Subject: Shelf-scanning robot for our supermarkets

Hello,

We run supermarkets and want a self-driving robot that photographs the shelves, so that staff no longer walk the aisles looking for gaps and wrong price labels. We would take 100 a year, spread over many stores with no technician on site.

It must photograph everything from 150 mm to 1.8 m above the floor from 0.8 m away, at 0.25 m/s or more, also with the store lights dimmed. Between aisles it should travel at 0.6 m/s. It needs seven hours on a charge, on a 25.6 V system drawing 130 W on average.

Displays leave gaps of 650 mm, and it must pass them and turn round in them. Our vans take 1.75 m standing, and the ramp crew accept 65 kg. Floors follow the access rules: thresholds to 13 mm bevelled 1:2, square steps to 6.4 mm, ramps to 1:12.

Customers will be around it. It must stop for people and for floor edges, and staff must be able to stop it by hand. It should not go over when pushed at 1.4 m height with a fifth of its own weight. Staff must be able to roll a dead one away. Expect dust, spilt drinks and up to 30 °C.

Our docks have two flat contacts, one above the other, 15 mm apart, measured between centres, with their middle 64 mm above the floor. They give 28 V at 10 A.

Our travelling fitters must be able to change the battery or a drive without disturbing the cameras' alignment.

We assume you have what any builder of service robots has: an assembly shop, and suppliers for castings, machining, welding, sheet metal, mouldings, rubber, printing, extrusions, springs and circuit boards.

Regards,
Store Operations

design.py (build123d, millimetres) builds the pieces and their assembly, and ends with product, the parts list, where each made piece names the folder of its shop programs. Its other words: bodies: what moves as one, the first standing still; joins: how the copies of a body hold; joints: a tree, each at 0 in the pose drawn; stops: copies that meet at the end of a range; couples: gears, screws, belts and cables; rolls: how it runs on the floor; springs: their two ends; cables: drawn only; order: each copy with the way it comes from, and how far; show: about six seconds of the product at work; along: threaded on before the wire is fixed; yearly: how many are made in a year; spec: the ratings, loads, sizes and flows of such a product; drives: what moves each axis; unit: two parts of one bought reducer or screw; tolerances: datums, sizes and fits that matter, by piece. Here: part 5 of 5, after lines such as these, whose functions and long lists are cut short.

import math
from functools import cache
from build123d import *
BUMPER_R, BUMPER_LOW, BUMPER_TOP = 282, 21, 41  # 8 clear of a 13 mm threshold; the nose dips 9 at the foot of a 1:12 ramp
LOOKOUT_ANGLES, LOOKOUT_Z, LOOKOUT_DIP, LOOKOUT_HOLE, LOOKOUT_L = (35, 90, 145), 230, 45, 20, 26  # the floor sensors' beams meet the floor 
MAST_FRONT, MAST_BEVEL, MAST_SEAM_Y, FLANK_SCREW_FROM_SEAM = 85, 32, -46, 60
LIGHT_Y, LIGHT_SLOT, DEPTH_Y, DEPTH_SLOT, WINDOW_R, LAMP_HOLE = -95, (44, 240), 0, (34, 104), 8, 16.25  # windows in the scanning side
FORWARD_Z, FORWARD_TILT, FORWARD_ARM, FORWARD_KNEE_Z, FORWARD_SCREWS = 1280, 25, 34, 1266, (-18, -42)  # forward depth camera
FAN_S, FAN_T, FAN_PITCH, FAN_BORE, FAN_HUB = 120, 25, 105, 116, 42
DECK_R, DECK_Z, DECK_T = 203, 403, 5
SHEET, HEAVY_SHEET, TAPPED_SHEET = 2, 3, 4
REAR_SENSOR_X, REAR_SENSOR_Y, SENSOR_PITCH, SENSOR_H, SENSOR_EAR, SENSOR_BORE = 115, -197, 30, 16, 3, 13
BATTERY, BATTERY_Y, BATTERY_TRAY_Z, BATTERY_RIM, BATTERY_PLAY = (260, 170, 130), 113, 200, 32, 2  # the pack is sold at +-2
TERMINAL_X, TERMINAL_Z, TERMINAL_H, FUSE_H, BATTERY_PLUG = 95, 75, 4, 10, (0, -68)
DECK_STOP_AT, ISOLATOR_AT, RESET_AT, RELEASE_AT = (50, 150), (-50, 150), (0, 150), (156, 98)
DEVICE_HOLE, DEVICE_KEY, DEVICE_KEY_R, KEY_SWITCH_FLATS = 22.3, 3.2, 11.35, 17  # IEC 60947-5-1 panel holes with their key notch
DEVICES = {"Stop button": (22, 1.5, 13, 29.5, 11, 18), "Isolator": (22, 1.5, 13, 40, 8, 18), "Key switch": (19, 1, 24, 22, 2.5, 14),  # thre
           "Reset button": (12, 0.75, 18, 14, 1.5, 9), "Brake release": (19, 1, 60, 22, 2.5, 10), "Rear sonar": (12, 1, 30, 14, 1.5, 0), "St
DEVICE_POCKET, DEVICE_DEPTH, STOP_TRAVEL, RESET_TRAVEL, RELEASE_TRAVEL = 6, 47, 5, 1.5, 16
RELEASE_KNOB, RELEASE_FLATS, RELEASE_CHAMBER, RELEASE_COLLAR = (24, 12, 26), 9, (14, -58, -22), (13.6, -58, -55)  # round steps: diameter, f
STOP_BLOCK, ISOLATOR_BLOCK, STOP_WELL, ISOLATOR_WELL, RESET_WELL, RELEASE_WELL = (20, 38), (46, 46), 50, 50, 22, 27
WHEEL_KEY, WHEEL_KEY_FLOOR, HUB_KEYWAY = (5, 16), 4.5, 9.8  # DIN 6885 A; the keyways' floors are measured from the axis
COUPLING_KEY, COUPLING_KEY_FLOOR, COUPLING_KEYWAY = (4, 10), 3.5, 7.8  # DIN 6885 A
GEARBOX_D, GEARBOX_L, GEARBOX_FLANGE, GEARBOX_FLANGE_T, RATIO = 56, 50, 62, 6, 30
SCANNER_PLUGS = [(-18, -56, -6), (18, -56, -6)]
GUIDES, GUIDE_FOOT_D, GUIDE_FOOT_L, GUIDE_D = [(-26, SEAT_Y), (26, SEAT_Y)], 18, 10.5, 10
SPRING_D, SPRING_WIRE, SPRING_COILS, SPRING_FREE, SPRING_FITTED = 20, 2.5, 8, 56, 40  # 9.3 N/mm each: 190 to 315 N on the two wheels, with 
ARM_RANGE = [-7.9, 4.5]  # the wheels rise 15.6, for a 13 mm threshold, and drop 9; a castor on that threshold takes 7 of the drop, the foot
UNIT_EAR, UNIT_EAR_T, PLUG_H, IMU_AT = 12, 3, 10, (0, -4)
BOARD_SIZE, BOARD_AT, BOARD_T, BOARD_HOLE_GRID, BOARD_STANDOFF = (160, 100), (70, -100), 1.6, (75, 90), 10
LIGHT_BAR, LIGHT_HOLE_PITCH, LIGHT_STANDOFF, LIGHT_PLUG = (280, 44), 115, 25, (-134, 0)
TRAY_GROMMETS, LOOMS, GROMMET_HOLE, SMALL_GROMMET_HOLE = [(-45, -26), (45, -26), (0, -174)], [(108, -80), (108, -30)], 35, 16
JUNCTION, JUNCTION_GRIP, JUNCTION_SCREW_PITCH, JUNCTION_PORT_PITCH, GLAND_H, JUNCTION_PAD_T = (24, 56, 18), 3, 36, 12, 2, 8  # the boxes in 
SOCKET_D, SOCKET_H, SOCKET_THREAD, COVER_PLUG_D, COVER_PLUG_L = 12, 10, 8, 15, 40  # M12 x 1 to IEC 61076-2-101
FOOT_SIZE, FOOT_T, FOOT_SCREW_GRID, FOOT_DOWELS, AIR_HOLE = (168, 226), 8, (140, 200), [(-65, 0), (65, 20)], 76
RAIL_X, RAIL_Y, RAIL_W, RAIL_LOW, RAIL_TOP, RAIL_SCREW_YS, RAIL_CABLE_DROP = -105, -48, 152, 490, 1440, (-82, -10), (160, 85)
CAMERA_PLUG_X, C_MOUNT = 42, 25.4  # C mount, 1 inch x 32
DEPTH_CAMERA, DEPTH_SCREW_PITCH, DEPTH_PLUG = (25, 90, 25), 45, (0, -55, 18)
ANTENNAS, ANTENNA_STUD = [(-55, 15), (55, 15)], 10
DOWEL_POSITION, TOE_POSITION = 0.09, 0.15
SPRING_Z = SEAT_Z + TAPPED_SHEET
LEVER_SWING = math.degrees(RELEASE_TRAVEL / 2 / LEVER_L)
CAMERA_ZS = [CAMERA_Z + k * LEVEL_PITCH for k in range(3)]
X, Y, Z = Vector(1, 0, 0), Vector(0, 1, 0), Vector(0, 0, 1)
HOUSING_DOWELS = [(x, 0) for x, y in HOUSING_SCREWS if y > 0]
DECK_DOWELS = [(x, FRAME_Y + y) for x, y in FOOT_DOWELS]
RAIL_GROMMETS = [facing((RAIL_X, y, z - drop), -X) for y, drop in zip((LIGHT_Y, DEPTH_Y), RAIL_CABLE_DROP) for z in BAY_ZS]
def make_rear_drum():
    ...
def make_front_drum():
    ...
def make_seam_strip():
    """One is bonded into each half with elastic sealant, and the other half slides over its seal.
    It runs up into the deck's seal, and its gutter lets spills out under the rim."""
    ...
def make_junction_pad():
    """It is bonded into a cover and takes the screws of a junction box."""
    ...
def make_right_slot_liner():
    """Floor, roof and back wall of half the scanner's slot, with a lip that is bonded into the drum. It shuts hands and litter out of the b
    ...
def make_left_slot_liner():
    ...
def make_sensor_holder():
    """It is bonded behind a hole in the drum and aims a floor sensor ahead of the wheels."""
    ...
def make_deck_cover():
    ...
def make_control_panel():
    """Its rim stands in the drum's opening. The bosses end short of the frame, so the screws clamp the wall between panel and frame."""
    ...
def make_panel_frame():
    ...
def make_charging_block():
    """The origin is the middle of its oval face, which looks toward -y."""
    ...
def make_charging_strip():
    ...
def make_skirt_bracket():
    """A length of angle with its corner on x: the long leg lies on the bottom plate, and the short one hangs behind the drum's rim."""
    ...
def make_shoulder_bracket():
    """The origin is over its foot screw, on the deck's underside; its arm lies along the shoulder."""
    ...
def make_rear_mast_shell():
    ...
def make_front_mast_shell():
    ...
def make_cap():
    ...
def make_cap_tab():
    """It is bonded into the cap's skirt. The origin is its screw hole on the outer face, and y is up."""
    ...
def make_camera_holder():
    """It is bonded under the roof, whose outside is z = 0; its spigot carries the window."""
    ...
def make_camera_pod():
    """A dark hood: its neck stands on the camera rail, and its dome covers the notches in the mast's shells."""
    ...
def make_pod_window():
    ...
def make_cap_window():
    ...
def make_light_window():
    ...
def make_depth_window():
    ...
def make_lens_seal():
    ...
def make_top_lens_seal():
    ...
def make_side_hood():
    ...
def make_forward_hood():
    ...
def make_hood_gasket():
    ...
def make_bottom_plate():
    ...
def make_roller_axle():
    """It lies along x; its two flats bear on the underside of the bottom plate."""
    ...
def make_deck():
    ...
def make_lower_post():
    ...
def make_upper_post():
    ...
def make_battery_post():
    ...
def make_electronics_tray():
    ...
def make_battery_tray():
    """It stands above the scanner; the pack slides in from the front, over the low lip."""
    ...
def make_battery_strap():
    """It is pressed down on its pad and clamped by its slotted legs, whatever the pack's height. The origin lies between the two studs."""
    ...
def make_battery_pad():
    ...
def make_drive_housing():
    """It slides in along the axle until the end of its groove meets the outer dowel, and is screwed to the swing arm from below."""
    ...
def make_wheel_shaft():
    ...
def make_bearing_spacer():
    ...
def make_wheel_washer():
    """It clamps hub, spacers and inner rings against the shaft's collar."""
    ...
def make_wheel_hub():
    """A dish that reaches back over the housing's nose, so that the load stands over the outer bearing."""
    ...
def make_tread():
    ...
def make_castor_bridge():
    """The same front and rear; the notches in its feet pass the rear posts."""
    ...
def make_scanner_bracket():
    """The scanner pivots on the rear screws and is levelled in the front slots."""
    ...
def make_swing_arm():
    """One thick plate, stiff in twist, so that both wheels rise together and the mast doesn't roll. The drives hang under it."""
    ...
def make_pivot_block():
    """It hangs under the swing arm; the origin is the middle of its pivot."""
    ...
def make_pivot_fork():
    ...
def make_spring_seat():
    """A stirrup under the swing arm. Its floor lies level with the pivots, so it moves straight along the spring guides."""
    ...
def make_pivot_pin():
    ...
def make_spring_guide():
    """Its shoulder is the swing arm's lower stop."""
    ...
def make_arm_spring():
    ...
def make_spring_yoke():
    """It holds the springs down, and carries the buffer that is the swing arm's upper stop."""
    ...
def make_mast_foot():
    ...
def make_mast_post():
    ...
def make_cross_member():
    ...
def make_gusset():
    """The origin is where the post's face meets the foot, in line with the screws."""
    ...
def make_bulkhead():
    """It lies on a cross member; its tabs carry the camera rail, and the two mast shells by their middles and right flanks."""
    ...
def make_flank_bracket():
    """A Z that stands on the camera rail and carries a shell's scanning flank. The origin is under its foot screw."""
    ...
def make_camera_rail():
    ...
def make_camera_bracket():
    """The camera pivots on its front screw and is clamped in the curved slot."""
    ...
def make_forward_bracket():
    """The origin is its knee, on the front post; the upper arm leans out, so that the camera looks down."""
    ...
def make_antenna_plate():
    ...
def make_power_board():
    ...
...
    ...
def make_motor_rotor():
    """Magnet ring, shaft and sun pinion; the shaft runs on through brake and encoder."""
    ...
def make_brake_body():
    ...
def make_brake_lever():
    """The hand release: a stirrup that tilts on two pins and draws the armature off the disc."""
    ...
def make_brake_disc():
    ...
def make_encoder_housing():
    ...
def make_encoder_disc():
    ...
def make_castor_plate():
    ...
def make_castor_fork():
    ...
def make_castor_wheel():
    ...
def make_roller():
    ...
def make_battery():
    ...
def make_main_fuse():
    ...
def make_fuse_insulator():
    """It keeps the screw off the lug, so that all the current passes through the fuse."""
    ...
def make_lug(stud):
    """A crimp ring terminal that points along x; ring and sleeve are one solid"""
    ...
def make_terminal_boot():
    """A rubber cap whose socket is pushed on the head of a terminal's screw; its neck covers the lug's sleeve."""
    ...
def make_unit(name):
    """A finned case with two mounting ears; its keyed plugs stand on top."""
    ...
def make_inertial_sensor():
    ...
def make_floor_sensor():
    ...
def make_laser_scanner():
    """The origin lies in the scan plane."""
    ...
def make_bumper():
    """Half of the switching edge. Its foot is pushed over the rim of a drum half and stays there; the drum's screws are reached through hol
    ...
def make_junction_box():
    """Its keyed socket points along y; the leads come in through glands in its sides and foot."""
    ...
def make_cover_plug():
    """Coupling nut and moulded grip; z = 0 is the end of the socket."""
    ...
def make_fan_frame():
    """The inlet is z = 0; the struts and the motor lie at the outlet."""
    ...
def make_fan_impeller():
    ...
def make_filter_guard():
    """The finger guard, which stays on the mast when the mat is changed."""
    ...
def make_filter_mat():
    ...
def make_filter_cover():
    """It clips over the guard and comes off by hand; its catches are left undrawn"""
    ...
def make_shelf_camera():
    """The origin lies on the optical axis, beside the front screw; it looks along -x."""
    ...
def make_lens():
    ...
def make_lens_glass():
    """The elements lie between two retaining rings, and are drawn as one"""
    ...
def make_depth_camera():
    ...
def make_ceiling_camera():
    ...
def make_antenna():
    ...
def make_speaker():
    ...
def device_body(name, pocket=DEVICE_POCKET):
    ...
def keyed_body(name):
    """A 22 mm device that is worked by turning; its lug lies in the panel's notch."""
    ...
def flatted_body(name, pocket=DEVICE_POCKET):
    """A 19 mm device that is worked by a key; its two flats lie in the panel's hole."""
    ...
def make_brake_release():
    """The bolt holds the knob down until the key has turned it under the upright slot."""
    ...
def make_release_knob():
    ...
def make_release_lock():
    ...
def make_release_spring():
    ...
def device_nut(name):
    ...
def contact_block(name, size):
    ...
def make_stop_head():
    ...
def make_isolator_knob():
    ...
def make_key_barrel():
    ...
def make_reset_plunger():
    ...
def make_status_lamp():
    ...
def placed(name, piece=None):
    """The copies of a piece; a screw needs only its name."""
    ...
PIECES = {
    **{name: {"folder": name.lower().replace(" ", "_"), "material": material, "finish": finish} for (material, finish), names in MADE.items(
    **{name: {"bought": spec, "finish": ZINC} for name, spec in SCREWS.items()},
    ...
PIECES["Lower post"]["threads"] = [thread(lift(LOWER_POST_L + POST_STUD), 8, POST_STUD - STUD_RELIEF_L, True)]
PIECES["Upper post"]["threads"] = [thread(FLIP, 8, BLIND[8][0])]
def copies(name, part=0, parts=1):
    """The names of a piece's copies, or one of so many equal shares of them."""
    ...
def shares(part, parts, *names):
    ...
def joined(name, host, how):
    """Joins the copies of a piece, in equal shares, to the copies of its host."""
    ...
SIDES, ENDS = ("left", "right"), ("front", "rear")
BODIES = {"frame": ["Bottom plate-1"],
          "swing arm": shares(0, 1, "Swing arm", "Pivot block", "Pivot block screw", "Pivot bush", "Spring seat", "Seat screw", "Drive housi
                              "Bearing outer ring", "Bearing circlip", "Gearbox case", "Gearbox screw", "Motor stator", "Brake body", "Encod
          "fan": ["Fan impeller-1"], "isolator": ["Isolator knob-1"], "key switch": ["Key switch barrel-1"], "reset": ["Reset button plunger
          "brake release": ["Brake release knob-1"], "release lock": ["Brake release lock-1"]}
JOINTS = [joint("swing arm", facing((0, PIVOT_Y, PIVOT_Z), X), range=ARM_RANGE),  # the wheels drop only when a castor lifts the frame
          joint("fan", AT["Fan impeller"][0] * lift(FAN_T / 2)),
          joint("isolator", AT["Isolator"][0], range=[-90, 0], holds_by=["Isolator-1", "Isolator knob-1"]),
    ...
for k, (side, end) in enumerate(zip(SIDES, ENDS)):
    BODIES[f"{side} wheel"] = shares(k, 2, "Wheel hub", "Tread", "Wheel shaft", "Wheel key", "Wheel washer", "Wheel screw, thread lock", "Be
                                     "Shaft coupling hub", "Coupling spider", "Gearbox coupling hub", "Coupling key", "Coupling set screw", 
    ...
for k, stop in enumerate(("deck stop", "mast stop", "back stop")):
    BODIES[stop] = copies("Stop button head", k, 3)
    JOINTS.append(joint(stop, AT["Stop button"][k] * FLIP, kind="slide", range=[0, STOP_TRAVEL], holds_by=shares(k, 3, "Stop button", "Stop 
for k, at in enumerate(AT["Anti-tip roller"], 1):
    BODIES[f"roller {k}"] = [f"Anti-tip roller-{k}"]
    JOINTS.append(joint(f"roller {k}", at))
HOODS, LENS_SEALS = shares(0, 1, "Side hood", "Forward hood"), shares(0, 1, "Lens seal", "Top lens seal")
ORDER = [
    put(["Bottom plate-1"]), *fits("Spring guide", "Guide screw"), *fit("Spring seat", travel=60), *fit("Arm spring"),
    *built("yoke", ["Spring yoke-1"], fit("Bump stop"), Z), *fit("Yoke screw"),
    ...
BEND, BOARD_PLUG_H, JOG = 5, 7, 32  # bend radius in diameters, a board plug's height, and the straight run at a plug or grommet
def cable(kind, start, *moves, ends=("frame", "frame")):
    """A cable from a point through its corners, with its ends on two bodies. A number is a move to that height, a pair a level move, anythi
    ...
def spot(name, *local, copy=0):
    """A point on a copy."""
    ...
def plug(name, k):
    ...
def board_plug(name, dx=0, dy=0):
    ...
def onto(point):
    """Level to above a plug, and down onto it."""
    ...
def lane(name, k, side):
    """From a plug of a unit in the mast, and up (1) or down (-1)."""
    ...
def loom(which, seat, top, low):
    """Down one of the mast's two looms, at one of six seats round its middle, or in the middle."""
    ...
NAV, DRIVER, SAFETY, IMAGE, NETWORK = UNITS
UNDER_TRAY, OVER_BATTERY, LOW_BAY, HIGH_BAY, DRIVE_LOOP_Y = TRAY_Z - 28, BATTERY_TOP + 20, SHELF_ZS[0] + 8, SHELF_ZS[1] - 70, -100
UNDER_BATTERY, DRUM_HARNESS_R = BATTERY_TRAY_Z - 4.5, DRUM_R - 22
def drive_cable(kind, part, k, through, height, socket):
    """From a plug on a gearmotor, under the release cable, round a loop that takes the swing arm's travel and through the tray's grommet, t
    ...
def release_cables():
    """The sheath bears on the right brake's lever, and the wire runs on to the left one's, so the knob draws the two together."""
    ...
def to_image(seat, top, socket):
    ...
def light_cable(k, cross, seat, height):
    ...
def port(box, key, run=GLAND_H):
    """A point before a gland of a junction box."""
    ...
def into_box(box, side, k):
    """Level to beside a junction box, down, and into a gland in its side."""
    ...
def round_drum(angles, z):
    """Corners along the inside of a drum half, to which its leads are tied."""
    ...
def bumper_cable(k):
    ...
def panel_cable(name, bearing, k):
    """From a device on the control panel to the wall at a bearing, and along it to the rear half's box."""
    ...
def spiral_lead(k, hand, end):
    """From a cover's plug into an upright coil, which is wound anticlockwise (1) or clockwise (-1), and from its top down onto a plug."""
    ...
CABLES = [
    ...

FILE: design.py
    # Supplies
    cable("power", board_plug("drives"), 325, *onto(plug(DRIVER, 3))),
    cable("supply", board_plug("navigation"), 345, *onto(plug(NAV, 6))),
    cable("supply", board_plug("safety"), 300, *onto(plug(SAFETY, 8))),
    cable("supply", *lane(IMAGE, 0, -1), *loom(0, 1, 590, 245), *onto(board_plug("image"))),
    cable("lead", *lane(NETWORK, 4, -1), *loom(1, 2, LOW_BAY, 255), *onto(board_plug("network"))),
    light_cable(0, 555, 4, 335),
    light_cable(1, 1010, 0, 320),
    # Drives
    drive_cable("motor", "motor", 0, (6, 5), 350, 8), drive_cable("lead", "brake", 0, (-3, 9), 335, 7), drive_cable("data", "encoder", 0, (-8, 0), 320, 6),
    drive_cable("motor", "motor", 1, (6, -5), 260, 1), drive_cable("lead", "brake", 1, (-3, -9), 272, 0), drive_cable("data", "encoder", 1, (-8, 0), 305, 2),
    *release_cables(),
    # Safety
    cable("safety", spot("Laser scanner", *SCANNER_PLUGS[0]), UNDER_BATTERY, (-18, 8), 285, *onto(plug(SAFETY, 17))),
    cable("safety", spot("Stop button", 0, -STOP_BLOCK[1] / 2, 14 - DEVICE_DEPTH), (DECK_STOP_AT[0], 100), *onto(plug(SAFETY, 15))),
    cable("safety", *(spot("Reset button", 0, 0, -back) for back in (DEVICES["Reset button"][2], 54)), *onto(plug(SAFETY, 14))),
    cable("lead", spot("Brake release", -KEY_SWITCH_FLATS / 2, 0, -25), (RELEASE_AT[0] - JOG, RELEASE_AT[1]), *onto(plug(SAFETY, 13))),
    *(cable("safety", spot("Rear floor sensor", 0, 0, SENSOR_H + PLUG_H, copy=k), 120, (s * 60, -205), (s * 5, TRAY_GROMMETS[2][1] - 7), height, *onto(plug(SAFETY, socket)))
      for k, s, height, socket in ((0, -1, 300, 1), (1, 1, 310, 3))),
    cable("safety", plug(DRIVER, 4), 362, *onto(plug(SAFETY, 6))),
    cable("safety", plug(DRIVER, 9), 368, *onto(plug(SAFETY, 7))),
    # Rear drum, front drum and front mast shell: each cover's leads end in its box, and one spiral lead leaves it
    bumper_cable(0), panel_cable("Rear sonar", -115, 0), panel_cable("Key switch", -100, 1), spiral_lead(0, -1, plug(SAFETY, 0)),
    bumper_cable(1), spiral_lead(1, 1, plug(SAFETY, 9)),
    *(cable("safety", *(spot("Floor sensor", 0, 0, SENSOR_H + PLUG_H + run, copy=k) for run in (0, 18)), 330 - 6 * k, *round_drum(range(a + 20, 145, 20), 330 - 6 * k), *into_box(1, 1, k))
      for k, a in enumerate(LOOKOUT_ANGLES)),
    cable("lead", spot("Speaker", 0, -11, -12), 970, *into_box(2, 1, 0)),
    cable("safety", spot("Stop button", 0, -STOP_BLOCK[1] / 2, 14 - DEVICE_DEPTH, copy=1), 1025, port(2, (1, 1), 30) + Z * 230, *into_box(2, 1, 1)[1:]),
    cable("lead", spot("Fan frame", -FAN_S / 2, 0, JUNCTION_PAD_T + JUNCTION[2] / 2), *into_box(2, 1, 2)),
    cable("lead", spot("Status lamp", 0, 0, -16), spot("Status lamp", 0, 0, -33), (RAIL_X - 5, 45), (-85, 65), (-30, 65), port(2, (-1, 0)).Z, port(2, (-1, 0))),
    spiral_lead(2, 1, spot("Cover plug", 0, 0, COVER_PLUG_L - SOCKET_THREAD, copy=3)),
    # The stop button on the mast's back, into the box on the post; the loop lets the rear shell stand 300 mm off, to be unwired
    cable("safety", spot("Stop button", 0, -STOP_BLOCK[1] / 2, 14 - DEVICE_DEPTH, copy=2), 620, (-50, -162), port(3, (1, 1)).Z, (-50, port(3, (1, 1)).Y), port(3, (1, 1))),
    # From the box on the mast's post: stop buttons, lamp, speaker and fan
    cable("safety", port(3, (-1, 0)), port(3, (-1, 0), 104), 575, *loom(1, 0, 575, 310), *onto(plug(SAFETY, 5))),
    cable("lead", port(3, (-1, 1)), port(3, (-1, 1), 96), 560, *loom(1, 1, 560, 330), *onto(board_plug("lamp"))),
    cable("lead", port(3, (-1, 2)), port(3, (-1, 2), 83), *lane(IMAGE, 9, 1)[1::-1]),
    cable("lead", port(3, "foot"), 640, (60, 39), *loom(1, 6, 640, 290), *onto(board_plug("fan"))),
    # Data
    cable("network", spot("Laser scanner", *SCANNER_PLUGS[1]), UNDER_BATTERY, (18, 8), 295, *onto(plug(NAV, 0))),
    cable("data", spot("Battery", *BATTERY_PLUG, BATTERY[2] + PLUG_H), 366, *onto(plug(NAV, 7))),
    cable("data", spot("Inertial sensor", 0, 0, SENSOR_H + PLUG_H), 275, *onto(plug(NAV, 1))),
    cable("data", plug(DRIVER, 5), 290, *onto(plug(NAV, 4))),
    cable("data", board_plug("control"), 340, *onto(plug(NAV, 5))),
    cable("network", *lane(NETWORK, 3, -1), *loom(1, 3, LOW_BAY, 310), *onto(plug(NAV, 2))),
    cable("data", plug(SAFETY, 16), 280, *onto(plug(NAV, 3))),
    cable("network", *lane(NETWORK, 2, 1), *lane(IMAGE, 4, -1)[::-1]),
    # Cameras and antennas
    cable("data", spot("Shelf camera", CAMERA_PLUG_X, 0, 0), (95, MAST_SEAM_Y + 3), 650, *lane(IMAGE, 5, -1)[::-1]),
    cable("data", spot("Shelf camera", CAMERA_PLUG_X, 0, 0, copy=1), (40, MAST_SEAM_Y), *to_image(3, CAMERA_ZS[1], 6)),
    cable("data", spot("Shelf camera", CAMERA_PLUG_X, 0, 0, copy=2), (-20, MAST_SEAM_Y, CAMERA_ZS[2] - 12), *to_image(5, CAMERA_ZS[2] - 12, 2)),
    cable("data", spot("Depth camera", *DEPTH_PLUG), RAIL_GROMMETS[2].position.Z, (-85, DEPTH_Y), (-30, -13, 655), *onto(lane(IMAGE, 8, -1)[1]), plug(IMAGE, 8)),
    cable("data", spot("Depth camera", *DEPTH_PLUG, copy=1), RAIL_GROMMETS[3].position.Z, (-85, DEPTH_Y), (-30, -50), (70, -50), *to_image(4, RAIL_GROMMETS[3].position.Z, 3)),
    cable("data", spot("Depth camera", *DEPTH_PLUG, copy=2), spot("Depth camera", *DEPTH_PLUG, copy=2) + X * 40, *to_image(2, FORWARD_Z - 40, 7)),
    cable("data", spot("Ceiling camera", 0, 0, -PLUG_H), spot("Ceiling camera", 0, 0, -45), (-60, -30, 1425), (-60, -110),  # the loop lets the cap lift 200 mm, to be unplugged
          *loom(0, 2, 1420, HIGH_BAY), *lane(IMAGE, 1, 1)[::-1]),
    cable("coax", spot("Antenna", 0, 0, -12), 1250, (-30, -60), *loom(0, 4, 1250, 700), *lane(NETWORK, 0, 1)[::-1]),
    cable("coax", spot("Antenna", 0, 0, -12, copy=1), 1270, *loom(0, 1, 1270, 700), *lane(NETWORK, 1, 1)[::-1])]

if __name__ == "__main__":
    assembly = Compound(children=[
        *placed("Bottom plate", make_bottom_plate()),  # Bottom plate
        *placed("Lower post", make_lower_post()),  # Lower post
        *placed("Upper post", make_upper_post()),  # Upper post
        *placed("Post screw"),  # Post screw
        *placed("Electronics tray", make_electronics_tray()),  # Electronics tray
        *placed("Tray grommet", make_grommet(GROMMET_HOLE, SHEET)),  # Tray grommet
        *placed("Deck", make_deck()),  # Deck
        *placed("Deck screw"),  # Deck screw
        *placed("Deck grommet", make_grommet(GROMMET_HOLE, DECK_T)),  # Deck grommet
        *placed("Deck cover", make_deck_cover()),  # Deck cover
        *placed("Cover screw"),  # Cover screw
        *placed("Deck seal", make_deck_seal()),  # Deck seal
        *placed("Mast seal", make_mast_seal()),  # Mast seal
        *placed("Drive housing", make_drive_housing()),  # Drive housing
        *placed("Housing screw"),  # Housing screw
        *placed("Housing dowel", make_dowel()),  # Housing dowel
        *placed("Gearbox case", make_gearbox_case()),  # Gearbox case
        *placed("Gearbox output", make_gearbox_output()),  # Gearbox output
        *placed("Gearbox screw"),  # Gearbox screw
        *placed("Motor stator", make_motor_stator()),  # Motor stator
        *placed("Motor rotor", make_motor_rotor()),  # Motor rotor
        *placed("Brake body", make_brake_body()),  # Brake body
        *placed("Brake disc", make_brake_disc()),  # Brake disc
        *placed("Brake lever", make_brake_lever()),  # Brake lever
        *placed("Encoder housing", make_encoder_housing()),  # Encoder housing
        *placed("Encoder disc", make_encoder_disc()),  # Encoder disc
        *placed("Gearbox coupling hub", make_coupling_hub()),  # Gearbox coupling hub
        *placed("Coupling spider", make_coupling_spider()),  # Coupling spider
        *placed("Shaft coupling hub", make_coupling_hub()),  # Shaft coupling hub
        *placed("Coupling key", make_parallel_key(COUPLING_KEY)),  # Coupling key
        *placed("Coupling set screw", make_set_screw()),  # Coupling set screw
        *placed("Wheel shaft", make_wheel_shaft()),  # Wheel shaft
        *placed("Bearing inner ring", make_inner_ring()),  # Bearing inner ring
        *placed("Bearing outer ring", make_outer_ring()),  # Bearing outer ring
        *placed("Bearing spacer", make_bearing_spacer()),  # Bearing spacer
        *placed("Bearing circlip", make_bore_circlip()),  # Bearing circlip
        *placed("Wheel key", make_parallel_key(WHEEL_KEY)),  # Wheel key
        *placed("Wheel hub", make_wheel_hub()),  # Wheel hub
        *placed("Tread", make_tread()),  # Tread
        *placed("Wheel washer", make_wheel_washer()),  # Wheel washer
        *placed("Wheel screw, thread lock"),  # Wheel screw, thread lock
        *placed("Castor plate", make_castor_plate()),  # Castor plate
        *placed("Castor fork", make_castor_fork()),  # Castor fork
        *placed("Castor wheel", make_castor_wheel()),  # Castor wheel
        *placed("Castor screw"),  # Castor screw
        *placed("Castor nut", make_lock_nut(6)),  # Castor nut
        *placed("Castor bridge", make_castor_bridge()),  # Castor bridge
        *placed("Bridge screw"),  # Bridge screw
        *placed("Anti-tip roller", make_roller()),  # Anti-tip roller
        *placed("Roller axle", make_roller_axle()),  # Roller axle
        *placed("Roller axle screw"),  # Roller axle screw
        *placed("Swing arm", make_swing_arm()),  # Swing arm
        *placed("Pivot block", make_pivot_block()),  # Pivot block
        *placed("Pivot block screw"),  # Pivot block screw
        *placed("Pivot bush", make_pivot_bush()),  # Pivot bush
        *placed("Pivot fork", make_pivot_fork()),  # Pivot fork
        *placed("Fork screw"),  # Fork screw
        *placed("Pivot pin", make_pivot_pin()),  # Pivot pin
        *placed("Pivot circlip", make_shaft_circlip()),  # Pivot circlip
        *placed("Spring seat", make_spring_seat()),  # Spring seat
        *placed("Seat screw"),  # Seat screw
        *placed("Spring guide", make_spring_guide()),  # Spring guide
        *placed("Guide screw"),  # Guide screw
        *placed("Arm spring", make_arm_spring()),  # Arm spring
        *placed("Spring yoke", make_spring_yoke()),  # Spring yoke
        *placed("Yoke screw"),  # Yoke screw
        *placed("Bump stop", make_bump_stop()),  # Bump stop
        *placed("Battery tray", make_battery_tray()),  # Battery tray
        *placed("Battery post", make_battery_post()),  # Battery post
        *placed("Battery post stud", make_stud()),  # Battery post stud
        *placed("Battery post screw"),  # Battery post screw
        *placed("Battery", make_battery()),  # Battery
        *placed("Battery pad", make_battery_pad()),  # Battery pad
        *placed("Battery strap", make_battery_strap()),  # Battery strap
        *placed("Strap stud", make_stud()),  # Strap stud
        *placed("Strap nut", make_lock_nut(6)),  # Strap nut
        *placed("Main fuse", make_main_fuse()),  # Main fuse
        *placed("Plus lug", make_lug(8)),  # Plus lug
        *placed("Minus lug", make_lug(6)),  # Minus lug
        *placed("Fuse insulator", make_fuse_insulator()),  # Fuse insulator
        *placed("Fuse screw"),  # Fuse screw
        *placed("Terminal screw"),  # Terminal screw
        *placed("Terminal boot", make_terminal_boot()),  # Terminal boot
        *placed("Charging block", make_charging_block()),  # Charging block
        *placed("Charging block screw"),  # Charging block screw
        *placed("Strip insert", make_strip_insert()),  # Strip insert
        *placed("Charging strip", make_charging_strip()),  # Charging strip
        *placed("Strip screw"),  # Strip screw
        *placed("Strip lug", make_lug(3)),  # Strip lug
        *placed("Strip lug screw"),  # Strip lug screw
        *placed("Power board", make_power_board()),  # Power board
        *placed("Board standoff", make_standoff(BOARD_STANDOFF)),  # Board standoff
        *placed("Board screw"),  # Board screw
        *placed("Navigation computer", make_unit("Navigation computer")),  # Navigation computer
        *placed("Motor driver", make_unit("Motor driver")),  # Motor driver
        *placed("Safety controller", make_unit("Safety controller")),  # Safety controller
        *placed("Tray unit screw"),  # Tray unit screw
        *placed("Tray unit nut", make_clinch_nut(5)),  # Tray unit nut
        *placed("Inertial sensor", make_inertial_sensor()),  # Inertial sensor
        *placed("Inertial sensor screw"),  # Inertial sensor screw
        *placed("Inertial sensor nut", make_clinch_nut(3)),  # Inertial sensor nut
        *placed("Scanner bracket", make_scanner_bracket()),  # Scanner bracket
        *placed("Laser scanner", make_laser_scanner()),  # Laser scanner
        *placed("Scanner screw"),  # Scanner screw
        *placed("Floor sensor", make_floor_sensor()),  # Floor sensor
        *placed("Floor sensor screw"),  # Floor sensor screw
        *placed("Sensor holder", make_sensor_holder()),  # Sensor holder
        *placed("Rear floor sensor", make_floor_sensor()),  # Rear floor sensor
        *placed("Rear floor sensor screw"),  # Rear floor sensor screw
        *placed("Fan frame", make_fan_frame()),  # Fan frame
        *placed("Fan impeller", make_fan_impeller()),  # Fan impeller
        *placed("Fan screw"),  # Fan screw
        *placed("Fan nut", make_lock_nut(4)),  # Fan nut
        *placed("Filter guard", make_filter_guard()),  # Filter guard
        *placed("Filter mat", make_filter_mat()),  # Filter mat
        *placed("Filter cover", make_filter_cover()),  # Filter cover
        *placed("Junction pad", make_junction_pad()),  # Junction pad
        *placed("Junction box", make_junction_box()),  # Junction box
        *placed("Junction box screw"),  # Junction box screw
        *placed("Post junction screw"),  # Post junction screw
        *placed("Post junction nut", make_slot_nut(3)),  # Post junction nut
        *placed("Cover plug", make_cover_plug()),  # Cover plug
        *placed("Rear drum", make_rear_drum()),  # Rear drum
        *placed("Front drum", make_front_drum()),  # Front drum
        *placed("Seam strip", make_seam_strip()),  # Seam strip
        *placed("Seam seal", make_seam_seal()),  # Seam seal
        *placed("Left slot liner", make_left_slot_liner()),  # Left slot liner
        *placed("Right slot liner", make_right_slot_liner()),  # Right slot liner
        *placed("Drum screw", make_drum_screw()),  # Drum screw
        *placed("Skirt bracket", make_skirt_bracket()),  # Skirt bracket

        *placed("Skirt bracket screw"),  # Skirt bracket screw
        *placed("Shoulder bracket", make_shoulder_bracket()),  # Shoulder bracket
        *placed("Shoulder bracket screw"),  # Shoulder bracket screw
        *placed("Bumper", make_bumper()),  # Bumper
        *placed("Control panel", make_control_panel()),  # Control panel
        *placed("Panel gasket", make_panel_gasket()),  # Panel gasket
        *placed("Panel frame", make_panel_frame()),  # Panel frame
        *placed("Panel screw"),  # Panel screw
        *placed("Key switch", flatted_body("Key switch")),  # Key switch
        *placed("Key switch barrel", make_key_barrel()),  # Key switch barrel
        *placed("Key switch nut", device_nut("Key switch")),  # Key switch nut
        *placed("Reset button", device_body("Reset button")),  # Reset button
        *placed("Reset button plunger", make_reset_plunger()),  # Reset button plunger
        *placed("Reset button nut", device_nut("Reset button")),  # Reset button nut
        *placed("Rear sonar", device_body("Rear sonar")),  # Rear sonar
        *placed("Rear sonar nut", device_nut("Rear sonar")),  # Rear sonar nut
        *placed("Brake release", make_brake_release()),  # Brake release
        *placed("Brake release knob", make_release_knob()),  # Brake release knob
        *placed("Brake release lock", make_release_lock()),  # Brake release lock
        *placed("Brake release spring", make_release_spring()),  # Brake release spring
        *placed("Brake release nut", device_nut("Brake release")),  # Brake release nut
        *placed("Stop button", keyed_body("Stop button")),  # Stop button
        *placed("Stop button head", make_stop_head()),  # Stop button head
        *placed("Stop button nut", device_nut("Stop button")),  # Stop button nut
        *placed("Stop button contacts", contact_block("Stop button", STOP_BLOCK)),  # Stop button contacts
        *placed("Isolator", keyed_body("Isolator")),  # Isolator
        *placed("Isolator knob", make_isolator_knob()),  # Isolator knob
        *placed("Isolator nut", device_nut("Isolator")),  # Isolator nut
        *placed("Isolator contacts", contact_block("Isolator", ISOLATOR_BLOCK)),  # Isolator contacts
        *placed("Status lamp", make_status_lamp()),  # Status lamp
        *placed("Status lamp nut", device_nut("Status lamp")),  # Status lamp nut
        *placed("Mast foot", make_mast_foot()),  # Mast foot
        *placed("Foot screw"),  # Foot screw
        *placed("Foot nut", make_lock_nut(8)),  # Foot nut
        *placed("Foot dowel", make_dowel()),  # Foot dowel
        *placed("Mast post", make_mast_post()),  # Mast post
        *placed("Mast post screw"),  # Mast post screw
        *placed("Gusset", make_gusset()),  # Gusset
        *placed("Gusset foot screw"),  # Gusset foot screw
        *placed("Gusset post screw"),  # Gusset post screw
        *placed("Gusset slot nut", make_slot_nut()),  # Gusset slot nut
        *placed("Cross member", make_cross_member()),  # Cross member
        *placed("Cross member screw"),  # Cross member screw
        *placed("Bulkhead", make_bulkhead()),  # Bulkhead
        *placed("Bulkhead nut", make_clinch_nut(4)),  # Bulkhead nut
        *placed("Bulkhead grommet", make_grommet(GROMMET_HOLE, SHEET)),  # Bulkhead grommet
        *placed("Bulkhead screw"),  # Bulkhead screw
        *placed("Bulkhead slot nut", make_slot_nut()),  # Bulkhead slot nut
        *placed("Image computer", make_unit("Image computer")),  # Image computer
        *placed("Network unit", make_unit("Network unit")),  # Network unit
        *placed("Mast unit screw"),  # Mast unit screw
        *placed("Mast unit slot nut", make_slot_nut()),  # Mast unit slot nut
        *placed("Antenna plate", make_antenna_plate()),  # Antenna plate
        *placed("Antenna plate screw"),  # Antenna plate screw
        *placed("Antenna", make_antenna()),  # Antenna
        *placed("Antenna grommet", make_grommet(SMALL_GROMMET_HOLE, SHEET)),  # Antenna grommet
        *placed("Antenna nut", hexagon_nut(ANTENNA_STUD, 14, 3)),  # Antenna nut
        *placed("Camera bracket", make_camera_bracket()),  # Camera bracket
        *placed("Shelf camera", make_shelf_camera()),  # Shelf camera
        *placed("Lens", make_lens()),  # Lens
        *placed("Lens glass", make_lens_glass()),  # Lens glass
        *placed("Lens seal", make_lens_seal()),  # Lens seal
        *placed("Top lens seal", make_top_lens_seal()),  # Top lens seal
        *placed("Shelf camera screw"),  # Shelf camera screw
        *placed("Camera rail", make_camera_rail()),  # Camera rail
        *placed("Flank bracket", make_flank_bracket()),  # Flank bracket
        *placed("Flank nut", make_clinch_nut(4)),  # Flank nut
        *placed("Rail screw"),  # Rail screw
        *placed("Rail grommet", make_grommet(SMALL_GROMMET_HOLE, SHEET)),  # Rail grommet
        *placed("Camera pod", make_camera_pod()),  # Camera pod
        *placed("Pod window", make_pod_window()),  # Pod window
        *placed("Pod screw"),  # Pod screw
        *placed("Light bar", make_light_bar()),  # Light bar
        *placed("Light bar standoff", make_standoff(LIGHT_STANDOFF)),  # Light bar standoff
        *placed("Light bar screw"),  # Light bar screw
        *placed("Depth camera", make_depth_camera()),  # Depth camera
        *placed("Depth camera screw"),  # Depth camera screw
        *placed("Side hood", make_side_hood()),  # Side hood
        *placed("Forward hood", make_forward_hood()),  # Forward hood
        *placed("Hood gasket", make_hood_gasket()),  # Hood gasket
        *placed("Forward bracket", make_forward_bracket()),  # Forward bracket
        *placed("Forward bracket screw"),  # Forward bracket screw
        *placed("Forward bracket slot nut", make_slot_nut()),  # Forward bracket slot nut
        *placed("Rear mast shell", make_rear_mast_shell()),  # Rear mast shell
        *placed("Front mast shell", make_front_mast_shell()),  # Front mast shell
        *placed("Shell screw"),  # Shell screw
        *placed("Light window", make_light_window()),  # Light window
        *placed("Depth window", make_depth_window()),  # Depth window
        *placed("Speaker", make_speaker()),  # Speaker
        *placed("Cap", make_cap()),  # Cap
        *placed("Cap tab", make_cap_tab()),  # Cap tab
        *placed("Cap nut", make_clinch_nut(4)),  # Cap nut
        *placed("Camera holder", make_camera_holder()),  # Camera holder
        *placed("Cap screw"),  # Cap screw
        *placed("Cap window", make_cap_window()),  # Cap window
        *placed("Ceiling camera", make_ceiling_camera()),  # Ceiling camera
        *placed("Ceiling camera screw"),  # Ceiling camera screw
    ])

product = {
    "name": "Shelf-scanning robot",
    "yearly": 100,
    "pieces": PIECES,
    "bodies": BODIES,
    # Bushes, clinch nuts, studs and standoffs are drawn at the size of their holes, without their own oversize and knurl
    "joins": [*(join for name, host, how in (
        ("Housing dowel", "Swing arm", "press"), ("Foot dowel", "Deck", "press"), ("Pivot bush", "Pivot block", "press"), ("Bearing inner ring", "Wheel shaft", "press"),
        ("Tray unit nut", "Electronics tray", "press"), ("Inertial sensor nut", "Electronics tray", "press"), ("Board standoff", "Electronics tray", "press"),
        ("Bulkhead nut", "Bulkhead", "press"), ("Light bar standoff", "Camera rail", "press"), ("Cap nut", "Cap tab", "press"), ("Flank nut", "Flank bracket", "press"),
        ("Battery post stud", "Battery tray", "press"), ("Strap stud", "Battery tray", "press"),
        ("Strip insert", "Charging block", "press"),  # the knurled inserts are melted in
        ("Tread", "Wheel hub", "overmould"),
        ("Pod window", "Camera pod", "glue"), ("Cap tab", "Cap", "glue"), ("Camera holder", "Cap", "glue"), ("Cap window", "Camera holder", "glue"),
        ("Light window", "Rear mast shell", "glue"), ("Depth window", "Front mast shell", "glue"),
        ("Left slot liner", "Front drum", "glue"), ("Right slot liner", "Front drum", "glue"), ("Sensor holder", "Front drum", "glue"),
        ("Seam seal", "Seam strip", "glue"), ("Panel gasket", "Control panel", "glue"), ("Lens seal", "Camera rail", "glue"), ("Top lens seal", "Camera rail", "glue"),
        ("Deck seal", "Deck", "glue"), ("Mast seal", "Deck cover", "glue"),
        ("Speaker", "Front mast shell", "glue"), ("Battery pad", "Battery strap", "glue")) for join in joined(name, host, how)),
        *([copy, cover, "glue"] for name in ("Seam strip", "Junction pad") for copy, cover in zip(copies(name), ("Rear drum-1", "Front drum-1", "Front mast shell-1"))),
        *([copy, hood, "glue"] for name in ("Depth camera", "Hood gasket") for copy, hood in zip(copies(name), HOODS)),
        ["Bumper-1", "Rear drum-1", "clamp"], ["Bumper-2", "Front drum-1", "clamp"], ["Terminal boot-1", "Fuse screw-1", "press"], ["Terminal boot-2", "Terminal screw-1", "press"]],
    "joints": JOINTS,
    "stops": [{"joint": "swing arm", "at": ARM_RANGE[0], "between": ["Spring seat-1", "Bump stop-1"]},
              {"joint": "swing arm", "at": ARM_RANGE[1], "between": ["Spring seat-1", "Spring guide-1"]}],
    "couples": [couple for k, side in enumerate(SIDES) for couple in (
        {"follows": f"{side} motor", "drive": f"{side} wheel", "ratio": RATIO, "between": shares(k, 2, "Motor rotor", "Gearbox output"), "unit": True},
        {"follows": f"{side} brake lever", "drive": "brake release", "ratio": LEVER_SWING / RELEASE_TRAVEL, "cable": True})],
    # 0.32 N m at 3000 rpm through 30:1 at 85% gives 8 N m at 100 rpm; the driver allows 12 N m for 3 s, and 90 rpm, which is 0.7 m/s
    "drives": [{"joint": f"{side} wheel", "by": shares(k, 2, "Motor stator", "Motor rotor"), "rated": 8, "peak": 12, "speed": 540, "brake": True} for k, side in enumerate(SIDES)],
    "springs": [*({"copy": copy, "from": ["swing arm", [x, y, SPRING_Z]], "to": ["frame", [x, y, SPRING_Z + SPRING_FITTED]]} for copy, (x, y) in zip(copies("Arm spring"), GUIDES)),
                {"copy": "Brake release spring-1", "from": ["brake release", spot("Brake release", 0, 0, RELEASE_COLLAR[2])], "to": ["frame", spot("Brake release", 0, 0, RELEASE_CHAMBER[2])]}],
    "rolls": {"along": Y, "wheels": [["left wheel", "Tread-1"], ["right wheel", "Tread-2"], ["front castor", "Castor wheel-1"], ["rear castor", "Castor wheel-2"]]},
    # Rails
    #   VBAT    battery, 25.6 V, 18 A at most: main fuse 30 A, the isolator's first pole, two 6 mm2 leads to the power board's J1
    #   CHARGE  dock, 28 V, 10 A: two contact strips, 2.5 mm2 leads, the isolator's second pole, J2, ideal diode U2 and Q3, fuse 15 A. The dock itself
    #           works the diode, so it wakes a flat battery; nothing flows back, so off the dock the strips are dead; the pack's BMS ends a charge
    #   DRIVES  25.6 V, 13 A at peak: fuse 15 A, J3, 4 x 1 mm2 to the motor driver, which stays powered and keeps its wheel counts through every stop
    #   PC      25.6 V, 2.8 A: fuse 5 A, J4 to the navigation computer, J5 to the image computer
    #   AUX     25.6 V, 1 A: fuse 3 A, J6 to the safety controller and its sensors, J7 to the fan, J10 to the status lamp, switched by Q1
    #   LIGHT   25.6 V, 0.8 A: fuse 2 A, J11 and J12 to the light bars, switched by Q2; each LED string has a current sink of 95 mA
    #   12 V    converter U1 on AUX, 0.4 A: J8 to the network unit
    #   5 V     the computers' USB ports, 3.2 A in all
    # Consumers
    #   each motor (7.5 A at peak, with its Hall sensors), brake and encoder: its own cable through a grommet in the tray to the motor driver
    #   the deck's stop button, scanner, two rear floor sensors, reset button and the brake release's switch: one cable each to the safety controller
    #   rear bumper, rear sonar and key switch; front bumper and three floor sensors: into the box on their drum half, and by its plug and spiral lead to the safety controller
    #   the stop button on the mast's back: its own lead into the box on the post, where its two contacts are wired in series with those of the front one
    #   the mast's front stop button, lamp, fan and speaker: into the box on the front shell, by plug and spiral lead to the box on the post, and from there
    #     to the safety controller, J10, J7 and the image computer. An open plug breaks the stop circuit, so the robot can't drive with a cover unplugged
    #   safe torque off: one cable with two pulse-tested channels and their feedback, from the safety controller to the driver; when either drops, the motors
    #     lose their power and the brakes close, and a channel that doesn't answer bars the restart
    #   encoder outputs: one cable from the driver to the safety controller, which holds the robot to 0.7 m/s forward and 0.05 m/s in reverse
    #   brake release: once its key is turned, the knob opens both brakes, with or without power, so that staff can roll the robot away; its switch holds the torque off.
    #     It doesn't latch: the brakes close as soon as the hand lets go
    #   scanner data, inertial sensor, motor driver, safety controller's status, the battery's gauge, network unit, and the board's switches
    #     and dock signal (J9): one cable each to the navigation computer
    #   three shelf cameras, three depth cameras, ceiling camera and network unit: one cable each to the image computer
    #   two antennas: coaxial cables to the network unit
    "cables": CABLES,
    "order": ORDER,
    # It travels forward only and turns on the spot. The floor sensors lead the front castor by 325 and lie 200 outside the wheels, and a stop from 0.7 m/s takes 200;
    # the rear pair lead the reversed castor by 43, and a stop from the creep takes 6; the sonar watches the room behind it
    "show": [{"light": True, "seconds": 0.4},
             {"move": {"roll": 1050, "fan": 3600}, "seconds": 3.5, "steady": True},
             {"light": False, "seconds": 0.2},
             {"move": {"roll": 990, "front swivel": 180, "rear swivel": -180}, "seconds": 1.2, "steady": True},
             {"move": {"roll": 950}, "seconds": 0.8, "steady": True}],
    # The mast's dowels must enter as a pair, and those in the swing arm only set each wheel's toe, within 0.3 degrees
    "tolerances": {plate: {"features": [{"at": [x, y, DECK_T / 2], "position": band} for x, y in dowels]}
                   for plate, dowels, band in (("Mast foot", FOOT_DOWELS, DOWEL_POSITION), ("Deck", DECK_DOWELS, DOWEL_POSITION), ("Swing arm", HOUSING_DOWELS, TOE_POSITION))},
    "spec": {"grams": 50000, "size": [2 * BUMPER_R, 2 * BUMPER_R, 1550], "volts": 25.6, "watts": 130, "run_hours": 7},
}
